We are a start-up and need our first machines in growers' hands within a season. Wheat growers lay flat micro-spray irrigation tape by hand and pull it out again before harvest. We need a high-clearance field robot that lays the tape along the rows and winds it back in. It runs in the ruts the growers already have and leaves the standing crop unharmed. At the headland it moves across to the next pair of ruts. One person must be able to change the rut spacing in the field, and may ride along to watch the work.

It will be a middle-priced machine. Cost matters, but early delivery and repair on the farm matter more. The maker is a small machinery firm with its own workshop. It can call on outside foundries, moulders, machinists, fabricators, coaters and electronics houses.

| Need | Target or limit |
|---|---|
| Volume | 20 a year |
| Crop under the frame | 1.0 m tall |
| Bare strip along each rut | 500 mm wide |
| Rut spacing (existing) | 1.80 to 2.40 m |
| Working speed | 3.5 km/h |
| Slope, soft ground | 10 % |
| Tape | 100 mm flat, two rolls of 20 kg |
| Pull when winding in | 50 N |
| Rider | 1,000 N |
| Headland | 5 m deep |
| Running time | 6 h at 1.5 kW average |
| Electrics | IP54 |
| Emergency stop | ISO 13850, within reach at both ends and by radio |
| Empty mass | 1,000 kg |
| Packed for transport | 4.0 × 2.5 × 3.0 m (length, width, height) |

# The design

**Standing in two ruts**

1. *Loads.* I budget 760 kg empty, but adding up the pieces gives about 870 kg, so I size on 870. The centre of mass lies 820 mm from the first rut. At 2,040 mm track the other rut carries 870 × 820/2,040 = 350 kg, plus 40 kg of tape: 3.8 kN. The wheel beside the rider sees about the same. I use 3.9 kN per wheel and 0.3 of that sideways.

2. *Three wheels.* Two run in one rut and one in the other. A rigid four-wheeled gantry lifts a wheel on every bump. It would need a pivot and a fourth driven module of about 140 kg, which is more than the whole mass margin. Three wheels always stand.

3. *Narrow body in line with the wheels.* A body between the ruts would have to ride above the crop. In line with the wheels, the battery cradle can hang down to 770 mm. Only the cross beam spans the crop.

**A driven leg that fits the bare strip**

4. *Drive.* A hub motor would need 300 N m down in the mud. Instead a 1 kW, 40:1 gearmotor sits above the tyre, toward its front or back, with a 15/42 chain to the hub. That makes 112:1, so 3,000 rpm gives 26.8 rpm, or 4.0 km/h on the 800 mm wheel. Torque is 115 × 42/15 = 322 N m, rated 300. Three wheels push 3 × 300/0.4 = 2,250 N. A 10 % slope plus 0.1 rolling resistance needs 1,010 kg × 9.81 × 0.2 = 1,980 N.

5. *Fork.* Two 15.9 mm plate legs carry the axle. With the axle end taken as a hinge, 585 N sideways per leg acts 562 mm below the narrowest high section. That is 329 N m on 70 × 15.9 mm, about 110 MPa in S235. Taper roller bearings carry the hub. Their play is set by a nut on the axle, independent of the fork's width.

6. *Steering.* Each wheel turns ±100°, so the robot can crab sideways at the headland instead of turning round. Scrubbing on the spot takes about 0.8 × 3.9 kN × 47 mm = 147 N m, for a contact patch of 150 × 90 mm. The 400 W unit gives 190 N m through 200:1. Side load and peak thrust put about 2.0 kN m on the slewing ring, which is rated at 4.8.

**Changing the spacing with the weight on**

7. *Telescopic beam.* Bolted extensions would need a crane or jacks. Here an 88.9 mm square tube slides in an A-frame. The single wheel turns sideways and rolls while a self-locking screw jack, rated 3 kN and 5 kN at peak, moves the tube 600 mm. I estimate 0.65 kN of friction at the widest track, and 2.9 N more per newton at the tyre. Even an undriven wheel, at 390 N, then needs about 1.8 kN.

8. *Twist is the hard case.* The wheel's rated 750 N acts 1,715 mm below the beam's centre: 1.29 kN m. The tube sees only 19 MPa in shear. The outer wear pads are pressed about 49 mm apart, with 26 kN each. That bends their 25.4 mm bars to about 190 MPa if the bar ends are free. Peak torque doubles it, unless the inner pads (0.3 mm further back) share the load. I limit this wheel's drive to rated torque until a twist test is done. Its spring brake can still put 4 × 112 = 448 N m on the wheel, so the test must include an emergency stop. With free ends the bars then see 190 × 448/300 = 284 MPa. S235 would yield, so they are made of quenched and tempered 42CrMo4, which holds 650 MPa at this thickness but costs more and is harder to drill. They bear peak torque too, at 2 × 190 = 380 MPa, but the drive stays limited until the test: one M12 bolt at a bar's end would carry about 62 % of 2 × 26 kN, or 32 kN, which is about all that grade 8.8 allows in shear. Lifting the limit needs M14 bolts there.

**Tape low in the row, high at the headland**

9. *Reels beside the third wheel.* One stands 900 mm before it and one 900 mm behind, so their weight balances and adds grip. Fixed reels would keep their rims 262 mm above the ground at the headland; tilting arms lift them to about 650 mm. Each arm has a 2 kN actuator on a lever of at least 0.296 m: 590 N m. At the top, the tape needs 20 × 9.81 × 0.775 = 152 N m. An arm of about 57 kg, centred 0.64 m out, adds about 360.

10. *Reel drive.* The 700 mm discs stand 126 mm apart for the 100 mm tape. At 20:1 the reel turns at 150 rpm, which takes in 75 m/min on the bare spool, against 67 m/min of travel. Its 20 N m pulls 57 N at the rim. A slip clutch limits the torque to 30 N m.

11. *Laying.* A hand-set lever carries a roller 64 mm above the ground. A gas stay holds it down but lets it ride over bumps. A sprung blade folds back at clods.

**Power, cables and stopping**

12. *Supply.* Six hours need 9.0 kWh. The 48 V, 100 Ah battery holds 4.8, and a 3 kW petrol generator makes up 4.2 kWh in 1.4 h. A battery for the whole shift would weigh about as much as this battery and the generator together, and it couldn't be refuelled in the field.

13. *Cables.* Those to the third wheel and the reels run inside the sliding tube, with slack loops under the beam for the track. The traction cable passes through the slewing ring's 76 mm bore. Every lead that leaves the power box, a drive or a distribution box has its own screw plug.

14. *Stops.* Four buttons (step, far end and each arm) and the radio open one contactor through a safety relay and stop the engine. Only a hand reset restores power.

**Twenty a year from tube and plate**

- Frames, forks, arms: sawn tube and laser-cut S235, welded, then painted. Sixty forks a year don't justify casting patterns.
- Ring seat: a low weldment, 61 mm high, faced and bored flat on the mill before the tall column is bolted on.
- Wheel hubs, axles, reel shafts, steering gears: C45, turned; gears hobbed.
- Pad bars: 42CrMo4, bought quenched and tempered, then sawn, drilled and tapped.
- Hoods, side panels, chain guards: sheet, flat or folded, on screws.
- The beam's sliding faces: phenolic and acetal; the pads are set with stainless shims.
- Bought: wheels, bearings, chains, gearmotors, jack, actuators, battery, generator, electronics except one output board.

**Putting it together and keeping it going**

1. Weld the frames, bore the arm pivots, then paint.
2. Fit the chain guard and gearmotor to each fork. Build the hub on its axle with wheel and sprocket, and raise it into the fork's open slots.
3. Fit chain, hood, levelled ring gear, slewing ring and column.
4. Fit power box, generator, battery and tank to the main body. Bolt two modules under it, then add side panels and step. Fit the jack, slide in the beam, then fit the pads.
5. Bolt on the third module, wings, arms and reels, then the head and harness.

For service, a wheel drops out downward once its chain is opened and its axle nuts are slack, the battery slides out sideways, and a hand nut frees the outer reel disc.

**Against the brief**

| Target | Verdict |
|---|---|
| Crop 1.0 m | Met: guide box at 1,585 mm; cable loops cannot hang below about 1,240 |
| Strip 500 mm | Met when running straight: the step reaches 226 mm from the rut's centre. At 8° of steering the hood reaches 245 of 250, so the controller must stay below that in the crop |
| Ruts 1.80–2.40 m | Met; jack force to be tested |
| 3.5 km/h | Met: 4.0 |
| 10 % slope | Traction 2,250 N for 1,980, if rolling resistance stays near 0.1; soft ground to be tested. Above 0.127 the gearing must be lowered. Tipping, estimated at 18° in the worst state, to be tested |
| Tape, two 20 kg rolls | Size not shown: wound like the drawn 3 kg roll, 20 kg reaches about 680 mm on 700 mm discs. Wind in a full roll, and enlarge the discs if it spills over. Arm lift, about 510 of 590 N m, to be tested |
| Pull 50 N | Met: 57 N at the full rim |
| Rider 1,000 N | Step to be load-tested |
| Headland 5 m | Met: 4.47 m long with arms raised and both tape guides down |
| 6 h | Met by the energy sum; to be tested |
| IP54 | To be tested: drives, boxes and plugs are IP65 or better, but gearmotors, generator and head have no rating yet and must get one |
| ISO 13850 | To be tested, once the stop circuit's performance level is worked out. The step's button is 1.92 m above the ground, where the standard advises 1.7 at most: that end needs a lower one too |
| 1,000 kg | Met on either estimate, 760 or 870 kg; to be weighed |
| Transport | Met: 3.49 × 2.22 × 2.58 m, arms down, narrowest track |
| 20 a year, middle price | Not costed; delivery within a season not shown either. Both need prices and lead times for the whole parts list |

Still open: the wheel chains run open to dust, and need a closed case if field wear proves too fast; the outrigger's peak torque is held back until the twist test is done and the M14 bolts are in; and the tape guides are set by hand, which the buyer has yet to be asked about.

design.py (build123d, millimetres) builds the pieces and their assembly, and ends with product, the parts list, where each made piece names the folder of its shop programs. Part 1 of 6:

FILE: design.py
"""High-clearance field robot that lays and rewinds micro-spray tape.

Three steered, chain-driven wheel modules carry a main body and, on a telescopic beam, a carrier with two tilting reel arms.
x runs across toward the carrier, y along the rows, z up.
"""
import math
from collections import defaultdict

from build123d import *


# ---------------------------------------------------------------- stock
THIN_SHIM, SHIM, PACKER, SKIN, SHEET, SIDE_T, WEB = 0.3, 0.61, 1.21, 1.52, 1.9, 2.28, 3.04
P5, P6, P8, P10, P13, P16, P19 = 4.76, 6.35, 7.94, 9.53, 12.7, 15.88, 19.05
T22, T25, T32, T38, T44, T64, T89, T102 = 22.225, 25.4, 31.75, 38.1, 44.45, 63.5, 88.9, 101.6
LEVER_TUBE = {"type": "box", "w": T22, "h": T22, "wall": 2.1, "r": 3}
LIGHT_TUBE = {"type": "box", "w": T25, "h": T25, "wall": 2.1, "r": 3}
FRAME_TUBE = {"type": "box", "w": T32, "h": T32, "wall": 2.1, "r": 3}
POST_TUBE = {"type": "box", "w": T32, "h": T32, "wall": 3, "r": 4}
STAND_TUBE = {"type": "box", "w": T38, "h": T38, "wall": 2.1, "r": 3}
BEAM_TUBE = {"type": "box", "w": T64, "h": T89, "wall": 3, "r": 6}
SPINE_TUBE = {"type": "box", "w": T89, "h": T89, "wall": 3, "r": 6}
SLIDER_TUBE = {"type": "box", "w": T89, "h": T89, "wall": P5, "r": 8}
PEDESTAL_TUBE = {"type": "box", "w": T102, "h": T102, "wall": 3, "r": 6}
RAIL_CHANNEL = {"type": "channel", "w": T102, "h": T25, "wall": 4}
CLEAR = {3: 3.4, 4: 4.5, 5: 5.5, 6: 6.6, 8: 9, 10: 11, 12: 13.5, 14: 15.5, 20: 20.5}
PITCH = {3: 0.5, 4: 0.7, 5: 0.8, 6: 1, 8: 1.25, 10: 1.5, 12: 1.75, 14: 2, 20: 2.5}
HEXAGON = {5: (8, 3.5, 4.4, 5), 6: (10, 4, 5.2, 7), 8: (13, 5.3, 6.8, 9.2), 10: (16, 6.4, 8.4, 11.4),  # flats, head, nut, lock nut
           12: (18, 7.5, 10.8, 14.4), 14: (21, 8.8, 12.8, 17), 20: (30, 12.5, 18, 24)}
CAP_HEAD = {3: (5.5, 2.5), 5: (8.5, 4), 6: (10, 5), 8: (13, 6), 10: (16, 8)}  # head, key
BUTTON_HEAD = {5: (9.5, 2.75, 3), 6: (10.5, 3.3, 4)}  # head, height, key

# ---------------------------------------------------------------- blind rivet nut M5
RIVET_NUT_D = 5  # thread
RIVET_NUT_BODY = 6.9  # body diameter
RIVET_NUT_HEAD = 10  # head diameter
RIVET_NUT_HT = 1  # head thickness
RIVET_NUT_L = 13  # whole length before setting
RIVET_NUT_TL = 5.5  # threaded length, at the far end
RIVET_NUT_NECK = 5.6  # bore of the thin-walled neck
RIVET_NUT_HOLE = 7

# ---------------------------------------------------------------- main sizes and ranges
HALF_BASE, TRACK = 1120, 2040
TRACK_RANGE = (1800 - TRACK, 2400 - TRACK)
STEER_RANGE, STEER_STOP, ARM_RANGE = 100, 105, 40
BEAM_Z = 1671
BEAM_MID, BEAM_TOP = BEAM_Z + T89 / 2, BEAM_Z + T89

# ---------------------------------------------------------------- hub bearings 30208
HUB_BEARING_BORE = 40  # bore
HUB_BEARING_OD = 80  # outside diameter
HUB_BEARING_T = 19.75  # width in all, back to back
HUB_BEARING_B = 18  # width of the inner ring
HUB_BEARING_CW = 16  # width of the outer ring
HUB_BEARING_RI = 1.5  # inner ring: corner radius at the back, smallest
HUB_BEARING_RO = 1.5  # outer ring: corner radius at the back, smallest
HUB_BEARING_ROLLER = 9.4  # roller diameter, middle
HUB_BEARING_N = 17  # rollers
HUB_BEARING_ANGLE = 13.856  # outer raceway from the axis
HUB_BEARING_LEAN = 11.992  # roller axis from the shaft's axis
HUB_BEARING_APEX = -131.026  # height where the cones meet
HUB_BEARING_S = 144.387  # from there to the roller's middle

# ---------------------------------------------------------------- wheel and hub
WHEEL_R, CARCASS_R, RIM_R, TYRE_W, LUGS, SPOKES = 400, 374, 322, 90, 16, 6
DISC_R, DISC_T = 135, 8
HUB_D, HUB_ENDS, HUB_FLANGE_D, HUB_FLANGE_T, HUB_PCD, HUB_BOLTS = 100, (-91, 109), 170, 18, 140, 6
HUB_SEAT, HUB_BORE, SEAL_D, SEAL_W = 34, HUB_BEARING_OD - 0.05, 50, 10  # P7 seats
CUP_BACKS = (HUB_ENDS[0] + HUB_SEAT, HUB_ENDS[1] - HUB_SEAT)
CONE_BACKS = (CUP_BACKS[0] - HUB_BEARING_T, CUP_BACKS[1] + HUB_BEARING_T)
LEG_X = 121
SLEEVE_END, FORK_PLAY = HUB_ENDS[0] - 4, PACKER
HUB_NUT, HUB_NUT_COLLAR, RING_NUT_PITCH = (HUB_BEARING_BORE, 58, 9), 5, 1.5  # thread, outside, height
HUB_NUT_THREAD = 28  # from the axle's shoulder
STUB_D, STUB_L, STUB_THREAD = 20, 48, 33
WHEEL_CHAIN = {"pitch": 19.05, "roller": 11.91, "inside": 12.57, "wide": 26.9, "high": 18.1, "links": 94, "small": 15, "large": 42}  # 12A-1
SPROCKET_X = 80
CHAIN_X = SPROCKET_X + P10 / 2
TRACTION_TOOTH, TRACTION_HUB = 11.9, 30

# ---------------------------------------------------------------- fork, shelf and hood
FORK_Z, LEG_DROP, LEG_TOP, LEG_FOOT = 1012, 35, 100, 62
LEG_WINDOWS = ((130, 326, 26, 46), (380, 562, 52, 62))  # from, to, half widths
CROWN, CROWN_R = (300, 290), 70
SHELF_Z, SHELF_X, SHELF_Y, SHELF_LIP, SHELF_BEND = 777, (-127, 156), (190, 526), 44, 9
SHELF_TOP = SHELF_Z + P6
HOOD_X = (SHELF_X[0] - SHELF_BEND - P6, SHELF_X[1] + SHELF_BEND + P6)
HOOD_PEAK, HOOD_KNEE, HOOD_NOSE, HOOD_TOE, HOOD_BEND = (285, 1060), (SHELF_Y[1] + 4, 1013), (168, 925), 200, 45  # it passes the reels by more than a finger
HOOD_SCREWS = [(y, SHELF_Z + 31) for y in (250, 480)]
VENT_AT, VENT_R = (420, 915), 65
TRACTION_H, TRACTION_SHAFT, TRACTION_FEET = 90, 25, (80, 110)
TRACTION_FOOT, TRACTION_SLIDE = (104, 140, 20), (-3, 33)  # sliding takes up more than two pitches of chain
CHAIN_WINDOW_W, CHAIN_NOTCH_Y, CHAIN_WINDOW_Y = 44, 284, (366, 448)
SHELF_RIBS, SHELF_RIB_H = (310, 510), 35
PUSH_AT, PUSH_W, PUSH_L = (36, 302, 11), 30, 70  # the screw that tensions the chain
GUARD_SPAN, GUARD_HALF, GUARD_DEEP = (45, 392), (150, 108), 58
GUARD_SCREWS = [(50, 80), (0, 100)], [(230, 296)]  # in the leg, in the shelf bracket
CLINCH_SHANK = 8.7
SHELF_DRIVE_AT = (-92, 430)

# ---------------------------------------------------------------- steering
MODULE, RING_TEETH, PINION_TEETH, BACKLASH = 3, 80, 20, 0.15
PINION_Y = MODULE * (RING_TEETH + PINION_TEETH) / 2
FACING, CROWN_TOP = 1.5, FORK_Z + P13  # the upper seat is faced this deep
GEAR_Z, GEAR_H, GEAR_FACE, GEAR_FLOOR, GEAR_HUB, GEAR_BORE = CROWN_TOP + PACKER, 42, 30, 14, 226, 150  # the turned gear is the lower seat
GEAR_SPIGOT, LEVELLING_D = (160, 5), 24
RING_OD, RING_RACE, RING_BORE, RING_W, RING_H, RING_PILOT = 210, 158, 76, 32, 41, 96
RING_PCD, RING_SCREWS, RING_SINK = (122, 186), 8, 11
RING_Z = GEAR_Z + GEAR_FLOOR
SEAT_Z = RING_Z + RING_H - FACING
SEAT_RECESS, SPOT_FACE, FIXTURE_HOLE, DRAIN_D, DRAIN_PCD = RING_RACE + 4, (28, 2.5), 9, 9, 270
DECK_Z = SEAT_Z + P13
PINION_Z, PINION_W, STEER_SHAFT, STEER_PILOT, STEER_FLANGE, STEER_PCD = GEAR_Z + GEAR_H - GEAR_FACE, 32, 22, 80, 90, 100
SEAT_R, SKIRT_R, SKIRT_H = (158, 62), (152, 54), 48
STOP_R, STOP_BLOCK = 126, (17, 40)

# ---------------------------------------------------------------- steering column
FOOT_Z = BEAM_Z - P10
CAP_Z = FOOT_Z - P10
COLUMN, CAP, CAP_HOLE, CAP_BOLTS = (140, 200), (210, 208), 146, (176, 140)
POST_SPAN = (COLUMN[0] - T32, COLUMN[1] - T32)
POST_FOOT_H, POST_VENT = 28, 4.5  # the posts stand on tapped feet
POST_Z = DECK_Z + POST_FOOT_H
FLANGE_Y, FLANGE_W, FLANGE_Z, FLANGE_BOLTS = 207, 206, (1140, 1490), (176, 86)
FLANGE_MID, FLANGE_H = sum(FLANGE_Z) / 2, FLANGE_Z[1] - FLANGE_Z[0]
FLANGE_WINDOW, FLANGE_CABLE_Z, COLUMN_END_W = (110, 296), 1436, 170
SIDE_H, SIDE_LIP, COLUMN_DRIVE_Y = 318, 28, 150
POST_COVER_Z, POST_COVER_SCREWS = (1485, CAP_Z - 2), 120

# ---------------------------------------------------------------- drives, distribution boxes and their plugs
DRIVE, DRIVE_SCREWS, SOCKET = (130, 70, 40), 100, 8
PLUGS = {8: (10, 34, 1), 12: (15, 42, 1), 23: (28, 64, 1), 40: (46, 92, 1.5)}  # by thread: across, from the case to its back, pitch
PLUG_GAP, SWITCH_SOCKETS = 8, (2, 3, 4, 5)  # only the reel drives have switches
COLUMN_BOX, COLUMN_BOX_Z, CARRIER_BOX, CARRIER_BOX_Z = (130, 124, 56), 1397, (130, 124, 44), 1271
DRIVE_PLUGS, COLUMN_BOX_PLUGS, CARRIER_BOX_PLUGS = ((23, 23), (8, 8, 8, 8)), ((40,), (23, 40, 23)), ((23, 23, 23), (12, 12, 12, 12))  # at the +x and the -x end

# ---------------------------------------------------------------- main body
SPINE_END, MAIN_FOOT, GUSSET_Y = HALF_BASE + 112, (310, 965, 1235), (HALF_BASE - 130, HALF_BASE + 103)
PORTAL_X, PORTAL_Y, PORTAL_Z = 134, 984, DECK_Z + 2
BAY_X, BAY_Z, HOOP_Y, TRAY_Y = 133, 1205, 640, (-800, 300)
TRAY_Z = BAY_Z + 4
PANEL_Y, PANEL_Z, PANEL_SCREW_Z = 940, (1236, 1540), (1256, 1520)
PANEL_SHORT_Y = -25  # the inner panel leaves the engine in the open air
STUB_Y, STUB_X = 528, -205
SADDLE_R, SADDLE_X = 55, -112
STAND_X, STAND_Y, STAND_Z = (-100, 66), 285, 1868
TAB, TAB_Z, TAB_X, TAB_Y = (90, 84), (BAY_Z + T25 / 2, 1560), (-138, -195), PORTAL_Y - T32 / 2
TAB_BOLTS = (64, 58)  # they straddle the post and the bay's rail
CRADLE_X, CRADLE_Y, CRADLE_Z = 129, 282, 770  # the battery slides out between the posts
CRADLE_WINDOW = (110, 320)  # drains the floor under the battery
BATTERY, BATTERY_SCREWS, BATTERY_POLE_X = (204, 520, 270), (150, 400), 40
GENERATOR_Y, GENERATOR_SCREWS, GENERATOR_LEADS, FUEL_INLET = -370, (150, 360), (170, 292), (185, 75, 270)
POWER_Z, POWER_Y, POWER_X, POWER_SCREWS = (CRADLE_Z + T32, 1115), 228, -190, (-165, (-130, 0, 130))
POWER_MID = sum(POWER_Z) / 2
POWER_UNITS = {"Fuse block": (0, 78), "Converter": (-120, -88), "Contactor": (20, -70), "Safety relay": (130, -88)}  # y, z on the back
FUSE_BLOCK, FUSE_RISE = (90, 430, 64), 31  # its middle lies this far above its screws
OUTLETS, OUTLET_RISE = (40, 23, 23, 40, 12, 12, 23, 40, 23, 12, 40), 52  # its sockets stand out through the box's back
RISER_X, RISER_W = 38, 60
TANK_AT, TANK, TANK_SCREWS = (230, 235), (240, 310, 148), 200

# ---------------------------------------------------------------- step
STEP_X, STEP_Y, STEP_Z, RUNG_Z, HANDRAIL_Z = (-35, 213), (-1602, -1890), 685, 355, 1820  # the platform stands 135 clear of the lugs
HANGER_X, HANGER_Z, STAY_FOOT_Y = 58, (1229, 1474), (-1730, -1724)
BELT, BELT_Z, BELT_HALF, BELT_BACK = (70, 5), 1600, 190, -1900
BUCKLE_AT, BUCKLE, TONGUE, TONGUE_BAR = 22, (78, 22, 60), (30, 3, 32), 18  # from the strap's bend; wide, thick, long
STATION, STATION_SCREWS, STATION_BUTTONS = (112, 72, 56), 90, (-22, 32)  # stop and reset buttons in one box
HANGER_Y = -HALF_BASE - FLANGE_Y - P6

# ---------------------------------------------------------------- cross beam and track
BOX_X, BOX_Y, BOX_H, KNEE_X, CHEEK_END = (1350, 1610), 110, 260, 1370, 1590
BOX_MID = sum(BOX_X) / 2
BAR_L, PAD_SCREWS, PAD_PLAY, BAR_HOLE = 2 * (BOX_Y - P6) - PACKER, 130, 0.05, 12.2
BAR_W, BAR_Z = T64, T89 / 2 + PAD_PLAY + P13 + SHIM + T25 / 2
BOX_BARS = [(x, z) for x in (-70, 74) for z in (-BAR_Z, BAR_Z)]
BOX_TIES = [(3, -100), (3, 100)]
PAD_X, PAD_D = 1558, 64
SLIDER_X, SHOE_T, SHOE_SCREWS = (460, TRACK + 70), 20, 56  # it bears on the outer pads and on its shoe, 750 apart at the widest track
RAIL_INSIDE, SHOE_PLAY, SHOE_HOLE, RAIL_TIE_X = T102 - 2 * RAIL_CHANNEL["wall"], 0.3, 12.9, 760
SLIDER_HOLES, SPLIT_GLAND, SPLIT_GLAND_H = (900, 950, TRACK - 23, TRACK + 23), 32, 30  # an M23 plug passes these threads; the feed gets its M40 plug once it is drawn in
FIN, FIN_Y = (100, 62), -28
JACK_AT, JACK_SCREWS, JACK_L, SPINDLE_D, SPINDLE_X = (152, 1634), 56, 62, 18, TRACK - 60
FLOAT_NECK, FLOAT_FLANGE, SIDE_FLOAT, END_FLOAT = 18, (40, 6), 4.5, 1.5  # two greased bushes let the spindle's end float in its lug as the slider twists
SPINDLE_LUG_X, SPINDLE_LUG_T, SPINDLE_LUG_R = SPINDLE_X - 3, P13, 30
SPINDLE_END, SPINDLE_STUD, SPINDLE_KEYWAY = SPINDLE_LUG_X - END_FLOAT / 2 - FLOAT_FLANGE[1], 44, (4, 2.5)  # a key in the jack keeps the spindle from turning
CLEAT_AT, CLEAT_PITCH = (1020, 78), 48  # the cables' bracket on the slide rail
BEAM_LUG, BEAM_LUG_X = (118, 38), 1005
LUG_END, LUG_RIB_L = JACK_AT[0] + SPINDLE_LUG_R, 110
EYE, EYE_HOLE, EYE_X, EYE_Y = (90, 72), 22, 150, 88  # three eyes for 3 m slings, round the centre of mass
HOOK_AT = (820, 0)  # the crane's hook stands over the centre of mass
BEAM_ANGLE = math.degrees(math.atan2(STUB_Y - BOX_Y - T64 / 2, KNEE_X - T89 / 2))

# ---------------------------------------------------------------- head
HEAD_X, HEAD_Z, HEAD_R, LID_Z, LID_R, LID_FLAT, LID_SLOPE = 1200, 1865, 265, 2320, 306, 50, 17
LID_FALL = math.tan(math.radians(LID_SLOPE))
LID_INSIDE = [(0, 0), (LID_FLAT, 0, 20), (LID_R - 8, (LID_FLAT + 8 - LID_R) * LID_FALL, 12), (LID_R, -97)]
HEAD_SCREWS, BEACON_PCD, ANTENNA_R, ANTENNA_FOOT, ANTENNA_FOOT_H, LEAD_NOTCH = 130, 54, 245, 70, 32, (8, 11)
DOME_Y, DOME_SEAT = 190, 16  # the satellite antenna stands level on the lid's far slope
LEAD_LIFT = 4  # of the lead in its grommet
HEAD_UNITS = {"Controller": (0, 150), "Satellite receiver": (160, 0), "Radio receiver": (110, -140), "Jack driver": (-135, 0), "Terminal block": (-170, 85)}
HEAD_GLANDS = [(-205, -95), (-160, -110), (-115, -110)]
BOARD_AT, BOARD, BOARD_HOLES, BOARD_LIFT = (-20, -185), (100, 70, 1.6), (90, 60), 10
BOARD_INLETS, BOARD_CHANNELS, BOARD_PLUG_Y = (-25, 25), (-24, 0), 26
LAMP_AT, LAMP_UPRIGHT, LAMP_BOLT_Z = (1088, -262, 1850), 22, 20

# ---------------------------------------------------------------- wings and reel arms; x from the third wheel's plane, y outward
WING_X, WING_END, WING_TOP = (-57, 30), 578, 1487
PIVOT_D, PIVOT_SPIGOT, PIVOT_BUSH, PIVOT_BOSS = 30, 18, 34, 44
PIVOT = (WING_END + PIVOT_BOSS / 2, 1460)
ARM_X, CHEEK_X, CASE_W, CASE_R = -120, 52, 45, (52, 112)
ARM_IN = ARM_X + P5
REEL, ARM_ANGLE = (900, 612), 18
REEL_CHAIN = {"pitch": 12.7, "roller": 8.51, "inside": 7.75, "wide": 17, "high": 11.8, "links": 132, "small": 15, "large": 30}  # 08B-1
REEL_CHAIN_X, REEL_TOOTH, CASE_POSTS = -142, 7.2, (60, 430, 600)
TENSIONER_AT, TENSIONER_D, TENSIONER_L, TENSIONER_THROW = 190, P19, 30, 58  # its slot takes up a pitch of chain
SWITCH_BOX = [(735, 1495), (795, 1495), (960, 1333), (960, 1160), (770, 1160)]
SWITCH_Z, SWITCH_PITCH, BOX_DRIVE_AT = (1215, 1275), 90, (808, 1235)
ARM_RIB_Y, ARM_RIB_H, ARM_RIB_KNEE, ARM_RIB_SNIPE = 780, (74, 34), 100, 8  # it passes under the motor and under the drive
ARM_STOP_AT, ARM_STOP_D, ARM_STOP_NECK, ARM_STOP_DEEP = (830, 1320), 22, 13, 47  # on the cheek, beside the switches
REEL_R, REEL_GAP, RIB_R, RIB_W, CORE_D = 350, 126, 205, 8, 152.4
REEL_SHAFT, BALL_OD, BALL_W, HOUSING_PCD, HOUSING_PILOT, REEL_MOTOR_PCD, REEL_MOTOR_SHAFT = 30, 62, 16, 94, 72, 74, 20  # bearing 6206
COLLAR, BOSS_D, KEY_L = 10, 50, 20
BALL_FLOAT, SHAFT_RELIEF = 0.4, 29.6
DISC_HUB_D, DISC_HUB_L = 56, 32  # the outer disc hangs on 28 mm of the shaft
BOSS_L, WEB_AT, DRIVE_PIN_R = REEL_GAP / 2 - COLLAR, COLLAR + 8, 55
RAM_FOOT, LUG_H, LUG_SPAN, RAM_ALONG, RAM_STROKE = (268, 1175), 35, 40, 250, 250
RAM_X = ARM_X - CASE_W / 2
GUIDE_AT, GUIDE_L, GUIDE_UP, GUIDE_DOWN, GUIDE_BOSS_L = (968, 838), 950, -24, 142, 39.5
BRANCH_AT, BRANCH_L, BRANCH_ANGLE, BLADE = 640, 226, 30, (240, 60)
GUIDE_STOPS, PIN_D, MAGNET_D, MAGNET_H = (565, 130), 12.7, 22, 6
GUIDE_X, GUIDE_PIN, GUIDE_HEAD, GUIDE_HUB_L, LINING = ARM_X - 26, 25, (32, 20), 40, (44, 2)
DISC_SPRING, DISC_FITTED = (50, 25.4, 2), 2.35  # DIN 2093 B 50, 3.4 high when free: 4.8 kN, and 39 N m of friction for the guide's 31
CROSS_PIN_AT, CROSS_PIN_D, CROSS_PIN_L = BRANCH_AT - 45, 10, 50  # the gas stay hinges on it
GAS_D, GAS_L, GAS_ROD, GAS_EYE, GAS_STROKE, GAS_REST_AT = 22.2, 235, 10, (20, 10), 100, 395
GAS_X, GAS_MAGNET_AT = (T22 + P16) / 2 + MAGNET_H, 305  # a magnet on the lever keeps the folded stay by its hook
HOOK_PIN, HOOK_PIN_L = (1022, 550), 65
BLADE_AT, BLADE_FROM, BLADE_PIN_D, BLADE_PIN_L = 210, 20, 16, 80  # its hinge on the branch, and its upper edge from there
TRIP_RANGE, TRIP_STOP_AT, STUD_D, STUD_L = 80, 30, P10, 46  # a clod folds the blade back toward the roller, and above it
TRIP_WIRE, TRIP_COIL_R, TRIP_PITCH, TRIP_TURNS, TRIP_LEG, TRIP_PRELOAD = 3.5, 11.5, 4, 10, 34, 30  # 1.1 N m at rest, 4 N m folded back
ROLLER_D, ROLLER_AXLE, ROLLER_BORE = 50.8, P19, 19.5
TAPE_D, TAPE_W = 300, 100
SPOOL_R, SPOOL_W, TAPE_SLOT, TAPE_SLOT_AT, DOG = CORE_D / 2 + 1, REEL_GAP - 1, (TAPE_W + 4, 5), (110, 130), (20, 9)
DOG_AT = (60, 180, 300)

X, Y, Z = Vector(1, 0, 0), Vector(0, 1, 0), Vector(0, 0, 1)
LOW = (Align.CENTER, Align.CENTER, Align.MIN)


# ================================================================ sketches and features that many pieces share
def polar(r, angle):
    return Vector(r, 0).rotate(Axis.Z, angle)


def circle_of(d, count, start=0):
    return [polar(d / 2, start + 360 * k / count) for k in range(count)]


def grid(dx, dy, at=(0, 0)):
    return [(at[0] + i * dx / 2, at[1] + j * dy / 2) for i in (-1, 1) for j in (-1, 1)]


def pair(span, at=(0, 0), along=(1, 0)):
    return [(at[0] + i * along[0] * span / 2, at[1] + i * along[1] * span / 2) for i in (-1, 1)]


def contour(*corners):
    """A face through corners (x, y), or (x, y, radius) where they are rounded."""
    points, runs = [Vector(*c[:2]) for c in corners], []
    for k, corner in enumerate(corners):
        p, r = points[k], corner[2] if len(corner) > 2 else 0
        back, on = (points[k - 1] - p).normalized(), (points[(k + 1) % len(points)] - p).normalized()
        half = math.radians(back.get_angle(on)) / 2
        cut = r / math.tan(half)
        runs.append((p + back * cut, p + (back + on).normalized() * (r / math.sin(half) - r), p + on * cut) if r else (p,))
    edges = []
    for run, after in zip(runs, runs[1:] + runs[:1]):
        if len(run) > 1:
            edges.append(Edge.make_three_point_arc(*run))
        if (after[0] - run[-1]).length > 1e-6:
            edges.append(Edge.make_line(run[-1], after[0]))
    face = Face(Wire(edges))
    return face if face.normal_at().Z > 0 else -face


def strip(corners, t):
    """The section of a sheet that lies to the left of a line of corners; a radius is that of the line."""
    points, other = [Vector(*c[:2]) for c in corners], []
    ways = [(b - a).normalized() for a, b in zip(points, points[1:])]
    for corner, p, a, b in zip(corners, points, ways[:1] + ways, ways + ways[-1:]):
        q = p + Z.cross(a + b) * t / (1 + a.dot(b))
        other.append((q.X, q.Y, corner[2] - math.copysign(t, a.cross(b).Z)) if len(corner) > 2 else (q.X, q.Y))
    return contour(*corners, *other[::-1])


def teardrop(r1, r2, span):
    """The face round a circle at the origin and one at x = span."""
    a = math.degrees(math.asin((r1 - r2) / span))
    p, q, far = polar(r1, 90 - a), polar(r2, 90 - a) + X * span, X * (span + r2)
    low_p, low_q = Vector(p.X, -p.Y), Vector(q.X, -q.Y)
    return Face(Wire([Edge.make_three_point_arc(p, X * -r1, low_p), Edge.make_line(low_p, low_q), Edge.make_three_point_arc(low_q, far, q), Edge.make_line(q, p)]))


def band(radii, span, t, height):
    """A strip rolled round two circles, with its seam in one flank."""
    lean = math.degrees(math.asin((radii[1] - radii[0]) / span))
    with BuildPart() as part:
        with BuildSketch():
            add(teardrop(*radii, span))
            add(teardrop(radii[0] - t, radii[1] - t, span), mode=Mode.SUBTRACT)
            with Locations(Pos(X * span * 0.7 + polar(0.3 * radii[0] + 0.7 * radii[1], 90 + lean)) * Rot(0, 0, lean)):
                Rectangle(0.6, 4 * t, mode=Mode.SUBTRACT)
        extrude(amount=height)
    return part.part


def sector(r, t, start, end):
    """The section of a rolled strip with inside radius r."""
    inner, outer = ([polar(radius, a) for a in (start, (start + end) / 2, end)] for radius in (r, r + t))
    return Face(Wire([Edge.make_three_point_arc(*outer), Edge.make_line(outer[2], inner[2]), Edge.make_three_point_arc(*inner[::-1]), Edge.make_line(inner[0], outer[0])]))


def holes(d, points):
    """Round holes in the sketch that is being drawn."""
    with Locations(*[Vector(*p) for p in points]):
        Circle(d / 2, mode=Mode.SUBTRACT)


def bores(d, points, way, depth):
    """Holes in the part that is being built, from points along a way."""
    with Locations(*[Plane(Vector(*p), z_dir=way).location for p in points]):
        Cylinder(d / 2, depth, align=LOW, mode=Mode.SUBTRACT)


def block(size, at=(0, 0, 0), r=0, mode=Mode.ADD):
    """A block that stands on a point, with rounded upright edges."""
    extrude(Pos(*at) * contour(*[(i * size[0] / 2, j * size[1] / 2, r) for i, j in ((-1, -1), (1, -1), (1, 1), (-1, 1))]), size[2], mode=mode)


def boss(d, length, at=(0, 0, 0), way=Z):
    with Locations(Plane(Vector(*at), z_dir=way).location):
        Cylinder(d / 2, length, align=LOW)


def lip(a, b, height, t, r):
    """Folds a flange up from the edge a to b of a sheet that lies to its left."""
    a, b = Vector(*a), Vector(*b)
    along = (b - a).normalized()
    section = contour((0, 0), (r + t, 0, r + t), (r + t, height), (r, height), (r, t, r), (0, t))
    extrude(Plane(b, x_dir=along.cross(Z), z_dir=-along) * section, (b - a).length, dir=-along)


def spun(*corners):
    """Revolves a section of (radius, z) corners about z."""
    revolve(Plane.XZ * contour(*corners), Axis.Z)


def plate(t, outline, *drilled):
    """A flat piece: an outline, and sets of holes as (diameter, points)."""
    with BuildPart() as part:
        with BuildSketch():
            add(outline)
            for d, points in drilled:
                holes(d, points)
        extrude(amount=t)
    return part.part


def oblong(w, h, r=3):
    return contour((-w / 2, -h / 2, r), (w / 2, -h / 2, r), (w / 2, h / 2, r), (-w / 2, h / 2, r))


def disc(d):
    return Face(Wire.make_circle(d / 2))


def sawn(section, length, start=0, end=0, drilled=()):
    """A length of stock along z, mitred about y; drilled holes are (diameter, point, way, depth)."""
    with BuildPart() as part:
        with BuildSketch(Plane.XY.offset(-200)):
            if section["type"] == "box":
                RectangleRounded(section["w"], section["h"], section["r"])
                RectangleRounded(section["w"] - 2 * section["wall"], section["h"] - 2 * section["wall"], section["r"] - section["wall"], mode=Mode.SUBTRACT)
            elif section["type"] == "channel":
                Rectangle(section["w"], section["h"], align=(Align.CENTER, Align.MIN))
                with Locations((0, section["wall"])):
                    Rectangle(section["w"] - 2 * section["wall"], section["h"], align=(Align.CENTER, Align.MIN), mode=Mode.SUBTRACT)
            elif section["type"] == "rect":
                Rectangle(section["w"], section["h"])
            else:
                Circle(section["d"] / 2)
                if "wall" in section:
                    Circle(section["d"] / 2 - section["wall"], mode=Mode.SUBTRACT)
        extrude(amount=length + 400)
        split(bisect_by=Plane((0, 0, 0), z_dir=Z.rotate(Axis.Y, -start)), keep=Keep.TOP)
        split(bisect_by=Plane((0, 0, length), z_dir=Z.rotate(Axis.Y, -end)), keep=Keep.BOTTOM)
        for d, point, way, depth in drilled:
            bores(d, [point], way, depth)
    part.part.sawn = {"section": section, "from": 0, "to": round(length, 2), "start": {"mitre": round(start, 2)}, "end": {"mitre": round(end, 2)}}
    return part.part


def gear_outline(teeth):
    """Involute teeth of 20 degrees, with one on +x."""
    pitch_r, alpha = MODULE * teeth / 2, math.radians(20)
    base, root, tip = pitch_r * math.cos(alpha), pitch_r - 1.25 * MODULE, pitch_r + MODULE

    def half(r):
        a = math.acos(min(base / r, 1))
        return math.degrees((math.pi * MODULE / 2 - BACKLASH) / 2 / pitch_r + math.tan(alpha) - alpha - math.tan(a) + a)

    low, edges = max(base, root), []
    radii = (low, low + 0.2 * (tip - low), low + 0.45 * (tip - low), low + 0.7 * (tip - low), tip)
    for k in range(teeth):
        a, step = 360 * k / teeth, 360 / teeth
        rise, fall = [polar(r, a - half(r)) for r in radii], [polar(r, a + half(r)) for r in radii[::-1]]
        feet = polar(root, a + half(low)), polar(root, a + step - half(low))
        edges += [Edge.make_spline(rise), Edge.make_three_point_arc(rise[-1], polar(tip, a), fall[0]), Edge.make_spline(fall)]
        edges.append(Edge.make_three_point_arc(feet[0], polar(root, a + step / 2), feet[1]))
        if low > root:
            edges += [Edge.make_line(fall[-1], feet[0]), Edge.make_line(feet[1], polar(low, a + step - half(low)))]
    return Face(Wire(edges))


def pitch_radius(chain, teeth):
    return chain["pitch"] / 2 / math.sin(math.pi / teeth)


def sprocket_outline(chain, teeth):
    """Teeth for a roller chain, with a gap on +x."""
    r, seat, step = pitch_radius(chain, teeth), 0.505 * chain["roller"] + 0.15, 360 / teeth
    flank = chain["pitch"] - seat
    next_pin, here = polar(r, step), X * r
    toward = (next_pin - here).normalized()
    end, mid, tip = (next_pin - toward.rotate(Axis.Z, -a) * flank for a in (0, 16, 32))
    if tip.length < end.length:
        end, mid, tip = (next_pin - toward.rotate(Axis.Z, a) * flank for a in (0, 16, 32))
    low_end, low_mid, low_tip = (Vector(p.X, -p.Y) for p in (end, mid, tip))
    gap = [Edge.make_three_point_arc(low_tip, low_mid, low_end), Edge.make_three_point_arc(low_end, X * (r - seat), end),
           Edge.make_three_point_arc(end, mid, tip), Edge.make_line(tip, low_tip.rotate(Axis.Z, step))]
    return Face(Wire([edge.rotate(Axis.Z, k * step) for k in range(teeth) for edge in gap]))


def chain_layout(chain):
    """Centre distance, the pins, and the angles of a tooth gap on the small sprocket (at the origin) and on the large one (on +x)."""
    p, n1, n2 = chain["pitch"], chain["small"], chain["large"]
    r1, r2, span = pitch_radius(chain, n1), pitch_radius(chain, n2), chain["links"] * p / 3
    for _ in range(8):
        a = math.asin((r1 - r2) / span)
        span = (chain["links"] - n1 * (0.5 + a / math.pi) - n2 * (0.5 - a / math.pi)) * p / 2 / math.cos(a)
    run, wrap, lean, pins = span * math.cos(a) / p, n2 * (0.5 - a / math.pi), math.degrees(a), []
    for s in range(chain["links"]):
        if s < run:
            pins.append(polar(r1, 90 - lean) + polar(s * p, -lean))
        elif s < run + wrap:
            pins.append(X * span + polar(r2, 90 - lean - (s - run) * 360 / n2))
        elif s < 2 * run + wrap:
            pins.append(X * span + polar(r2, lean - 90) - polar((s - run - wrap) * p, lean))
        else:
            pins.append(polar(r1, lean - 90 - (s - 2 * run - wrap) * 360 / n1))
    return span, pins, 90 - lean, 90 - lean - (math.ceil(run) - run) * 360 / n2


def roller_chain(chain):
    """A closed roller chain round its two sprockets."""
    pins, edges = chain_layout(chain)[1], ([], [])
    for before, pin, after in zip(pins[-1:] + pins, pins, pins[1:] + pins[:1]):
        for edge, side in zip(edges, (1, -1)):
            edge.append(pin + Z.cross(after - before).normalized() * side * chain["high"] / 2)
            edge.append((pin + after) / 2 + Z.cross(after - pin).normalized() * side * chain["high"] * 0.38)
    links = Face(Wire.make_polygon(edges[0]), [Wire.make_polygon(edges[1])])
    with BuildPart() as part:
        with BuildSketch():
            with Locations(*pins):
                Circle(chain["roller"] / 2)
        extrude(amount=chain["inside"] / 2, both=True)
        for side in (1, -1):
            extrude(Pos(0, 0, side * chain["inside"] / 2) * links, (chain["wide"] - chain["inside"]) / 2, dir=Z * side)
    return part.part


KEYS = {20: (6, 2.8), 22: (6, 2.8), 25: (8, 3.3), 30: (8, 3.3)}  # DIN 6885: width, depth in the hub


def keyed_bore(d, z, length):
    bores(d, [(0, 0, z)], Z, length)
    block((d / 2 + KEYS[d][1], KEYS[d][0], length), (d / 4 + KEYS[d][1] / 2, 0, z), mode=Mode.SUBTRACT)


def output_shaft(d, collar, journal, neck, length):
    """A gearbox's shaft along z: its journal below 0, a neck, then the keyed end with an M8 centre thread."""
    with BuildPart() as part:
        spun((0, -journal), (collar / 2 + 3, -journal), (collar / 2 + 3, -6), (collar / 2, -6), (collar / 2, neck), (d / 2 - 0.01, neck),
             (d / 2 - 0.01, neck + length - 0.6), (d / 2 - 0.6, neck + length), (0, neck + length))
        block((4 + KEYS[d][1] - 0.3, KEYS[d][0] - 0.2, length - 5), (d / 2 - 2 + (KEYS[d][1] - 0.3) / 2, 0, neck + 2))
        bores(8, [(0, 0, neck + length)], -Z, 20)
    return part.part


def shaft_room(collar, journal, face, way):
    """The bearing room of an output shaft in its gearbox."""
    bores(collar + 0.1, [face], -way, 6)
    bores(collar + 6.1, [tuple(Vector(*face) - way * 5.95)], -way, journal - 5.9)


def electronic_case(size, screws, fins=0):
    """A closed case with two M5 threads in its back and plug sockets on its ends."""
    with BuildPart() as part:
        block(size, r=4)
        for k in range(fins):
            block((size[0] - 24, 4, 8), (0, (k - (fins - 1) / 2) * 9, size[2] - 8), mode=Mode.SUBTRACT)
        for end in (-1, 1):
            block((SOCKET, size[1] * 0.75, size[2] * 0.5), (end * (size[0] + SOCKET) / 2, 0, size[2] * 0.25), 1)
        bores(5, [(*p, 0) for p in pair(screws)], Z, 12)
    return part.part


def plug_row(threads):
    """Where the sockets of one row stand, with a gap between their plugs."""
    room = [PLUGS[thread][0] + PLUG_GAP for thread in threads]
    return [sum(room[:k]) + (room[k] - sum(room)) / 2 for k in range(len(room))]


def sockets(size, rows):
    """The thread, the foot and the way of each socket on a case's +x end, and then on its -x end."""
    return [(thread, Vector(end * size[0] / 2, y, size[2] / 2), X * end) for end, row in zip((1, -1), rows) for thread, y in zip(row, plug_row(row))]


def socket_case(size, rows, fins=0):
    """A closed case with two M5 threads in its back and a row of round screw sockets on each end."""
    with BuildPart() as part:
        block(size, r=1)
        for k in range(fins):
            block((size[0] - 24, 4, 8), (0, (k - (fins - 1) / 2) * 9, size[2] - 8), mode=Mode.SUBTRACT)
        for thread, foot, way in sockets(size, rows):
            boss(thread, SOCKET, foot, way)
        bores(5, [(*p, 0) for p in pair(DRIVE_SCREWS)], Z, 12)
    return part.part


def plug(thread):
    """A cable's plug: coupling ring, shell and cable clamp; its contacts and key are left out."""
    r, long = PLUGS[thread][0] / 2, PLUGS[thread][1] - 1
    with BuildPart() as part:
        spun((thread / 2, 0), (r - 0.4, 0), (r, 0.4), (r, 0.35 * long), (0.85 * r, 0.38 * long), (0.85 * r, 0.85 * long), (0.7 * r, long), (0, long), (0, SOCKET - 1), (thread / 2, SOCKET - 1))
    return part.part


def make_plug_m8():
    return plug(8)


def make_plug_m12():
    return plug(12)


def make_plug_m23():
    return plug(23)


def make_plug_m40():
    return plug(40)


def make_battery_plug():
    return plug(23)


def socket_cap(thread):
    """Seals a socket that takes no lead."""
    r = PLUGS[thread][0] / 2
    with BuildPart() as part:
        spun((thread / 2, 0), (r, 0), (r, SOCKET + 2, 1), (0, SOCKET + 2), (0, SOCKET - 1), (thread / 2, SOCKET - 1))
    return part.part


def make_socket_cap_m8():
    return socket_cap(8)


def make_socket_cap_m40():
    return socket_cap(40)


# ---------------------------------------------------------------- places that follow from the sizes
WHEEL_SPAN, _, WHEEL_SMALL_GAP, WHEEL_LARGE_GAP = chain_layout(WHEEL_CHAIN)
TRACTION_Z = SHELF_TOP + TRACTION_H
TRACTION_NECK = CHAIN_X + TRACTION_TOOTH / 2 - TRACTION_HUB - 54
WHEEL_CHAIN_ANGLE = math.degrees(math.asin((TRACTION_Z - WHEEL_R) / WHEEL_SPAN))
TRACTION_Y = polar(WHEEL_SPAN, WHEEL_CHAIN_ANGLE).X
REEL_SPAN, _, REEL_SMALL_GAP, REEL_LARGE_GAP = chain_layout(REEL_CHAIN)
REEL_MOTOR = Vector(*REEL) + polar(REEL_SPAN, 90 + ARM_ANGLE)
CASE_SIDE = polar(1, 180 + ARM_ANGLE - math.degrees(math.asin((CASE_R[1] - CASE_R[0]) / REEL_SPAN)))  # the normal of the chain case's inner flank
CHAIN_LEAN = math.asin((pitch_radius(REEL_CHAIN, REEL_CHAIN["large"]) - pitch_radius(REEL_CHAIN, REEL_CHAIN["small"])) / REEL_SPAN)
TENSIONER_OFF = (pitch_radius(REEL_CHAIN, REEL_CHAIN["small"]) + (REEL_CHAIN["high"] + TENSIONER_D) / 2) / math.cos(CHAIN_LEAN) + TENSIONER_AT * math.tan(CHAIN_LEAN)
TENSIONER = REEL_MOTOR + Vector(TENSIONER_AT, TENSIONER_OFF).rotate(Axis.Z, ARM_ANGLE - 90)
RAM_LUG = REEL_MOTOR + CASE_SIDE * CASE_R[0] + Z.cross(CASE_SIDE) * RAM_ALONG
RAM_EYE = RAM_LUG + CASE_SIDE * LUG_H
RAM_L = (RAM_EYE - Vector(*RAM_FOOT)).length
GUIDE_PINS = [Vector(*GUIDE_AT) + polar(along, 90 - angle) + polar(T22 / 2 + off, 90 - angle + turn)
              for along, angle, turn, off in zip(GUIDE_STOPS, (GUIDE_UP, GUIDE_DOWN), (90, -90), (MAGNET_H + P19 / 2, P16 / 2))]
FLANGE_HOLES = [(i * FLANGE_BOLTS[0] / 2, (k - 1.5) * FLANGE_BOLTS[1]) for i in (-1, 1) for k in range(4)]
CROSS_PIN_DOWN = Vector(*GUIDE_AT) + polar(CROSS_PIN_AT, 90 - GUIDE_DOWN)
HOOK_SPAN = (Vector(*HOOK_PIN) - CROSS_PIN_DOWN).length
HOOK_START = GAS_L + 5
HOOK_ANGLE = (Vector(*HOOK_PIN) - CROSS_PIN_DOWN).get_angle(Vector(*GUIDE_AT) - CROSS_PIN_DOWN)
BLADE_OFF = TRIP_COIL_R + TRIP_WIRE / 2  # the spring's leg lies on the blade's back
TRIP_SPLAY = math.degrees(math.asin((TRIP_COIL_R + (STUD_D + TRIP_WIRE) / 2) / TRIP_STOP_AT))
TRIP_WRAP = 360 * TRIP_TURNS + TRIP_SPLAY
BOX_W = CHEEK_X - ARM_IN
OUTLET_Y = plug_row(OUTLETS)
RISER_SLOT = (OUTLET_Y[9] - OUTLET_Y[3], RISER_W, (OUTLET_Y[3] + OUTLET_Y[9]) / 2)  # span, width, middle


# ================================================================ wheel
def make_tyre():
    half = TYRE_W / 2
    with BuildPart() as lug:
        foot = contour((-12, 0), (26, -half - 5), (-20, -half - 5), (-52, 2), (-44, 10), (-22, 10))
        top = contour((-20, -1), (14, -half - 3), (-8, -half - 3), (-42, 0), (-39, 4), (-26, 4))
        loft([Plane.YZ.offset(CARCASS_R - 26) * foot, Plane.YZ.offset(WHEEL_R + 1) * top])
        Cylinder(WHEEL_R, 2 * TYRE_W, mode=Mode.INTERSECT)
    with BuildPart() as part:
        spun((RIM_R, 12 - half), (RIM_R + 14, 2 - half, 10), (CARCASS_R - 6, -half, 14), (CARCASS_R + 2, 0, 150),
             (CARCASS_R - 6, half, 14), (RIM_R + 14, half - 2, 10), (RIM_R, half - 12))
        with PolarLocations(0, LUGS):
            add(lug.part)
        with PolarLocations(0, LUGS, 180 / LUGS):
            add(mirror(lug.part, Plane.XY, mode=Mode.PRIVATE))
    return part.part


def make_wheel_rim():
    half = TYRE_W / 2 - 12
    with BuildPart() as part:
        spun((RIM_R, -half), (RIM_R, half), (RIM_R - 8, half), (RIM_R - 20, 12, 10), (RIM_R - 20, -12, 10), (RIM_R - 8, -half))
        spun((HUB_D / 2 + 0.1, -DISC_T), (DISC_R - 40, -DISC_T), (DISC_R - 32, -16, 4), (DISC_R, -16, 6), (DISC_R, 10), (DISC_R - 36, 10), (DISC_R - 44, 0), (HUB_D / 2 + 0.1, 0))
        for p in circle_of(2, SPOKES, 180 / SPOKES):
            boss(21, RIM_R - DISC_R - 8, p * (DISC_R - 8) - Z * 1.5, p)
        bores(CLEAR[14], circle_of(HUB_PCD, HUB_BOLTS), -Z, DISC_T)
    return part.part


def make_hub():
    a, b, r, seat = *HUB_ENDS, HUB_D / 2, HUB_BORE / 2
    with BuildPart() as part:
        spun((seat + 1, a), (r - 1, a), (r, a + 1), (r, 0), (HUB_FLANGE_D / 2 - 1, 0), (HUB_FLANGE_D / 2, 1), (HUB_FLANGE_D / 2, HUB_FLANGE_T - 1),
             (HUB_FLANGE_D / 2 - 1, HUB_FLANGE_T), (r, HUB_FLANGE_T), (r, b - 1), (r - 1, b), (seat + 1, b), (seat, b - 1),
             (seat, CUP_BACKS[1]), (seat - 4, CUP_BACKS[1]), (seat - 4, CUP_BACKS[0]), (seat, CUP_BACKS[0]), (seat, a + 1))
        bores(CLEAR[14], circle_of(HUB_PCD, HUB_BOLTS), Z, HUB_FLANGE_T)
    return part.part


def make_axle():
    end, shoulder, stub, seat = LEG_X + STUB_L, FORK_PLAY - LEG_X, STUB_D / 2, HUB_BEARING_BORE / 2  # the legs are clamped on its two shoulders
    with BuildPart() as part:
        spun((0, 4 - end), (2.3, -end), (stub - 1.6, -end), (stub, 1.6 - end), (stub, shoulder), (seat - 1, shoulder), (seat, shoulder + 1), (seat, CONE_BACKS[1]),
             (SEAL_D / 2 - 1, CONE_BACKS[1]), (SEAL_D / 2, CONE_BACKS[1] + 1), (SEAL_D / 2, LEG_X - 1), (SEAL_D / 2 - 1, LEG_X),
             (stub, LEG_X), (stub, end - 1.6), (stub - 1.6, end), (0, end))
    return part.part


def make_axle_shim():
    return plate(FORK_PLAY, disc(HUB_BEARING_BORE + 4), (CLEAR[STUB_D], [(0, 0)]))  # picked from 0.3 to 1.9 to the welded fork's width, less 0.3 that its legs give


def make_axle_sleeve():
    length, bore, r = CONE_BACKS[0] - SLEEVE_END, HUB_BEARING_BORE / 2 + 0.03, SEAL_D / 2
    with BuildPart() as part:
        spun((bore + 0.5, 0), (r - 0.5, 0), (r, 0.5), (r, length - 1), (r - 1, length), (bore + 0.5, length), (bore, length - 0.5), (bore, 0.5))
    return part.part


def make_hub_nut():
    bore, r, height = HUB_NUT[0] / 2, HUB_NUT[1] / 2, HUB_NUT[2]  # sets the bearings' play
    with BuildPart() as part:
        spun((bore, 0), (r - 4, 0), (r, 2), (r, height), (bore, height))
        with PolarLocations(r, 4):  # slots for a hook spanner
            Box(5, 6, 2 * height, mode=Mode.SUBTRACT)
        spun((bore, height), (r - 3, height), (r - 4, height + HUB_NUT_COLLAR), (bore, height + HUB_NUT_COLLAR))
    return part.part


def make_hub_bearing_outer_ring():
    slope = math.tan(math.radians(HUB_BEARING_ANGLE))
    with BuildPart() as ring:
        Cylinder(HUB_BEARING_OD / 2, HUB_BEARING_CW, align=(Align.CENTER, Align.CENTER, Align.MIN))
        fillet(ring.edges().filter_by(GeomType.CIRCLE).sort_by(Axis.Z)[0], HUB_BEARING_RO)
        Cone(0.04 - HUB_BEARING_APEX * slope, 0.04 + (HUB_BEARING_CW - HUB_BEARING_APEX) * slope, HUB_BEARING_CW, align=(Align.CENTER, Align.CENTER, Align.MIN), mode=Mode.SUBTRACT)
    return ring.part

def make_hub_bearing_inner_ring():
    half = math.radians(HUB_BEARING_ANGLE - HUB_BEARING_LEAN)  # the roller's own taper
    slope = math.tan(math.radians(HUB_BEARING_LEAN) - half)
    long = 0.68 * HUB_BEARING_B
    low, high = HUB_BEARING_T - 0.87 * HUB_BEARING_B, HUB_BEARING_T - 0.19 * HUB_BEARING_B  # the raceway lies between two ribs
    r_low, r_high = (low - HUB_BEARING_APEX) * slope + 0.05, (high - HUB_BEARING_APEX) * slope + 0.05
    cage = (HUB_BEARING_BORE + HUB_BEARING_OD) / 4 + 0.2 * HUB_BEARING_ROLLER
    flare = 0.41 * HUB_BEARING_B * math.tan(math.radians(HUB_BEARING_LEAN))
    with BuildPart() as ring:
        with Locations((0, 0, (low + high) / 2)):
            Cone(cage - flare, cage + flare, 0.82 * HUB_BEARING_B)
            Cone(cage - flare - 0.12 * HUB_BEARING_ROLLER, cage + flare - 0.12 * HUB_BEARING_ROLLER, 0.82 * HUB_BEARING_B, mode=Mode.SUBTRACT)
        with Locations(*[Rot(0, 0, 360 * k / HUB_BEARING_N) * Pos(0, 0, HUB_BEARING_APEX) * Rot(0, HUB_BEARING_LEAN, 0) * Pos(0, 0, HUB_BEARING_S) for k in range(HUB_BEARING_N)]):
            Cone((HUB_BEARING_S - long / 2) * math.tan(half), (HUB_BEARING_S + long / 2) * math.tan(half), long)
        with BuildSketch(Plane.XZ):
            Polygon((HUB_BEARING_BORE / 2, HUB_BEARING_T - HUB_BEARING_B), (r_low + 0.12 * HUB_BEARING_ROLLER, HUB_BEARING_T - HUB_BEARING_B),
                    (r_low + 0.12 * HUB_BEARING_ROLLER, low), (r_low, low), (r_high, high),
                    (r_high + 0.35 * HUB_BEARING_ROLLER, high), (r_high + 0.35 * HUB_BEARING_ROLLER, HUB_BEARING_T), (HUB_BEARING_BORE / 2, HUB_BEARING_T), align=None)
        revolve(axis=Axis.Z)
        fillet(ring.edges().filter_by(GeomType.CIRCLE).group_by(Axis.Z)[-1].sort_by(SortBy.RADIUS)[0], HUB_BEARING_RI)
    return ring.part


def make_hub_seal():
    with BuildPart() as part:
        spun((SEAL_D / 2, 0), (HUB_BEARING_OD / 2, 0), (HUB_BEARING_OD / 2, SEAL_W), (HUB_BEARING_OD / 2 - 4, SEAL_W),
             (HUB_BEARING_OD / 2 - 4, 3), (SEAL_D / 2 + 3, 3), (SEAL_D / 2 + 3, 8), (SEAL_D / 2, 7))
    return part.part


def make_sprocket_spacer():
    return sawn({"type": "tube", "d": T25, "wall": 4.8}, SPROCKET_X - HUB_FLANGE_T)


def make_wheel_sprocket():
    return plate(P10, sprocket_outline(WHEEL_CHAIN, WHEEL_CHAIN["large"]), (HUB_D + 0.4, [(0, 0)]), (CLEAR[14], circle_of(HUB_PCD, HUB_BOLTS)))


def make_wheel_chain():
    return roller_chain(WHEEL_CHAIN)


def make_traction_sprocket():
    with BuildPart() as part:
        extrude(sprocket_outline(WHEEL_CHAIN, WHEEL_CHAIN["small"]), TRACTION_TOOTH / 2, both=True)
        boss(64, TRACTION_HUB, (0, 0, TRACTION_TOOTH / 2), -Z)
        keyed_bore(TRACTION_SHAFT, -TRACTION_HUB, 2 * TRACTION_HUB)
    return part.part


def make_traction_gearbox():
    with BuildPart() as part:
        block(TRACTION_FOOT, r=6)
        extrude(Plane.YZ.offset(-50) * Pos(0, TRACTION_H) * oblong(130, 144, 30), 100)
        boss(76, 4, (50, 0, TRACTION_H), X)
        boss(90, 25, (0, -65, TRACTION_H), -Y)
        bores(8, [(*p, 0) for p in grid(*TRACTION_FEET)], Z, 18)
        shaft_room(32, 90, (54, 0, TRACTION_H), X)
    return part.part


def servo_motor(flange, length, brake, lever=0):
    """A servo motor along z, with its brake and encoder behind, a socket on +x, and on -y a lever that frees the brake."""
    with BuildPart() as part:
        block((flange, flange, 10), r=8)
        block((flange - 2, flange - 2, length), r=14)
        boss(flange - 6, brake, (0, 0, length))
        boss(flange - 20, 22, (0, 0, length + brake))
        block((16, 26, 30), (flange / 2 + 5, 0, length - 34), 2)
        if lever:
            boss(8, lever, (0, 0, length + brake / 2), -Y)
            boss(18, 24, (0, 10 - lever, length + brake / 2), -Y)
    return part.part


def make_traction_motor():
    return servo_motor(80, 135, 40, 85)  # the lever lets it be towed without power


def make_traction_shaft():
    return output_shaft(TRACTION_SHAFT, 32, 90, TRACTION_NECK, TRACTION_HUB - 1)


def make_end_washer():
    return plate(WEB, disc(38), (CLEAR[8], [(0, 0)]))


def make_servo_drive():
    return socket_case(DRIVE, DRIVE_PLUGS, 7)


# ================================================================ fork
def leg_edge(z):
    """Half the leg's width at a height above the axle."""
    return LEG_FOOT + (LEG_TOP - LEG_FOOT) * (z + LEG_DROP) / (FORK_Z - WHEEL_R + LEG_DROP)


def make_fork_leg():
    top = FORK_Z - WHEEL_R
    with BuildPart() as part:
        with BuildSketch():
            add(contour((-LEG_FOOT, -LEG_DROP, 22), (LEG_FOOT, -LEG_DROP, 22), (LEG_TOP, top), (-LEG_TOP, top)))
            for low, high, narrow, wide in LEG_WINDOWS:
                add(contour((-narrow, low, 18), (narrow, low, 18), (wide, high, 18), (-wide, high, 18)), mode=Mode.SUBTRACT)
            with Locations((0, STUB_D / 2 - LEG_DROP)):  # the axle's stub bears on the top of this slot
                SlotOverall(2 * LEG_DROP, CLEAR[STUB_D], rotation=90, mode=Mode.SUBTRACT)
            holes(CLEAR[6], GUARD_SCREWS[0])
        extrude(amount=P16)
    return part.part


def make_fork_crown():
    return plate(P13, oblong(*CROWN, CROWN_R), (GEAR_SPIGOT[0] + 0.6, [(0, 0)]), (DRAIN_D, circle_of(DRAIN_PCD, 4, 45)), (10, circle_of(RING_PCD[1], RING_SCREWS, 180 / RING_SCREWS)))


def make_levelling_shim():
    return plate(PACKER, disc(LEVELLING_D), (CLEAR[10], [(0, 0)]))  # under each screw of the ring gear, picked by feeler gauge, so that a warped crown cannot bend it


def make_stop_block():
    return plate(P13, contour((0, 0), (STOP_BLOCK[0], 0), STOP_BLOCK, (0, STOP_BLOCK[1])))


def make_shelf_bracket():
    top, end = SHELF_Z - WHEEL_R, SHELF_Y[1] - 10
    on_leg = [(leg_edge(z), z) for z in (top, top - 25, top - 108, top - 132)]
    return plate(P8, contour(on_leg[3], (end - 40, top - 25), (end, top - 25, 5), (end, top), on_leg[0], on_leg[1], (end - 110, top - 25, 4), on_leg[2]), (CLEAR[6], GUARD_SCREWS[1]))


def make_motor_shelf():
    (x0, x1), (y0, y1) = SHELF_X, SHELF_Y
    with BuildPart() as part:
        with BuildSketch():
            add(contour((x0, y0), (x1, y0), (x1, y1), (x0, y1)))
            for start, end in ((y0 - 20, CHAIN_NOTCH_Y), CHAIN_WINDOW_Y):  # the chain's two strands pass here
                with Locations((CHAIN_X, (start + end) / 2)):
                    RectangleRounded(CHAIN_WINDOW_W, end - start, 8, mode=Mode.SUBTRACT)
            with Locations(*grid(*TRACTION_FEET, (0, TRACTION_Y + sum(TRACTION_SLIDE) / 2))):  # the gearbox slides to tension it
                SlotCenterToCenter(TRACTION_SLIDE[1] - TRACTION_SLIDE[0], CLEAR[8], rotation=90, mode=Mode.SUBTRACT)
            holes(CLEAR[5], pair(DRIVE_SCREWS, SHELF_DRIVE_AT, (0, 1)))
        extrude(amount=P6)
        lip((x1, y0), (x1, y1), SHELF_LIP, P6, SHELF_BEND)
        lip((x0, y1), (x0, y0), SHELF_LIP, P6, SHELF_BEND)
        bores(6, [(HOOD_X[0], y, z - SHELF_Z) for y, z in HOOD_SCREWS], X, HOOD_X[1] - HOOD_X[0])
    return part.part


def make_shelf_rib():
    w = LEG_X
    return plate(P6, contour((-w, 0), (-w, -25), (25 - w, -SHELF_RIB_H), (w - 25, -SHELF_RIB_H), (w, -25), (w, 0)))


def make_push_block():
    return sawn({"type": "rect", "w": P16, "h": T25}, PUSH_W, drilled=[(10, (P16 / 2, PUSH_AT[2] - T25 / 2, PUSH_W / 2), -X, P16)])


def make_chain_guard():
    corners = [Vector(along, side * half).rotate(Axis.Z, 180 - WHEEL_CHAIN_ANGLE) for along, half, side in zip(GUARD_SPAN + GUARD_SPAN[::-1], GUARD_HALF + GUARD_HALF[::-1], (-1, -1, 1, 1))]
    with BuildPart() as part:
        with BuildSketch():
            add(contour(*[(p.X, p.Y) for p in corners]))
            holes(CLINCH_SHANK, [(-y, z) for y, z in GUARD_SCREWS[0] + GUARD_SCREWS[1]])
        extrude(amount=SKIN)
        lip(corners[0], corners[1], GUARD_DEEP, SKIN, 2)
        lip(corners[2], corners[3], GUARD_DEEP, SKIN, 2)
    return part.part


HOOD_LINE = [(HOOD_KNEE[0], SHELF_TOP), (*HOOD_KNEE, HOOD_BEND), HOOD_PEAK]


def hood_side(vented):
    with BuildPart() as part:
        with BuildSketch():
            add(contour(*HOOD_LINE[:2], (HOOD_PEAK[0], HOOD_PEAK[1]), (HOOD_PEAK[0] - 75, HOOD_PEAK[1], 45), (*HOOD_NOSE, 330), (HOOD_TOE, SHELF_TOP, 12)))
            holes(CLEAR[6], HOOD_SCREWS)
            for k in range(-4, 5) if vented else ():
                with Locations((VENT_AT[0], VENT_AT[1] + 14 * k)):
                    SlotOverall(2 * math.sqrt(VENT_R ** 2 - (14 * k) ** 2), 9, mode=Mode.SUBTRACT)
        extrude(amount=SKIN)
    return part.part


def make_hood_side():
    return hood_side(False)


def make_hood_vent_side():
    return hood_side(True)


def make_hood_back():
    with BuildPart() as part:
        extrude(strip(HOOD_LINE, SKIN), HOOD_X[1] - HOOD_X[0])
    return part.part


# ================================================================ steering
def make_ring_gear():
    r, long = GEAR_SPIGOT[0] / 2, GEAR_SPIGOT[1]
    with BuildPart() as part:
        spun((GEAR_BORE / 2, -long), (r - 1, -long), (r, 1 - long), (r, 0), (GEAR_BORE / 2, 0))
        boss(GEAR_HUB, GEAR_H - GEAR_FACE)
        extrude(Pos(0, 0, GEAR_H - GEAR_FACE) * gear_outline(RING_TEETH), GEAR_FACE, dir=Z)
        revolve(Plane.XZ * contour((0, 0), (GEAR_BORE / 2, 0), (GEAR_BORE / 2, GEAR_FLOOR), (RING_OD / 2 + 0.03, GEAR_FLOOR), (RING_OD / 2 + 0.03, GEAR_H - 1),
                                   (RING_OD / 2 + 1, GEAR_H), (0, GEAR_H)), Axis.Z, mode=Mode.SUBTRACT)
        bores(CLEAR[10], circle_of(RING_PCD[1], RING_SCREWS, 180 / RING_SCREWS), Z, GEAR_FLOOR)
    return part.part


def make_slewing_outer_ring():
    points = circle_of(RING_PCD[1], RING_SCREWS, 180 / RING_SCREWS)
    with BuildPart() as part:
        spun((RING_RACE / 2, 0), (RING_OD / 2 - 1, 0), (RING_OD / 2, 1), (RING_OD / 2, RING_W), (RING_RACE / 2, RING_W), (RING_RACE / 2, 24), (RING_RACE / 2 + 4, 20), (RING_RACE / 2, 16))
        bores(CLEAR[10], points, Z, RING_W)
        bores(17.5, [p + Z * RING_W for p in points], -Z, RING_SINK)
    return part.part
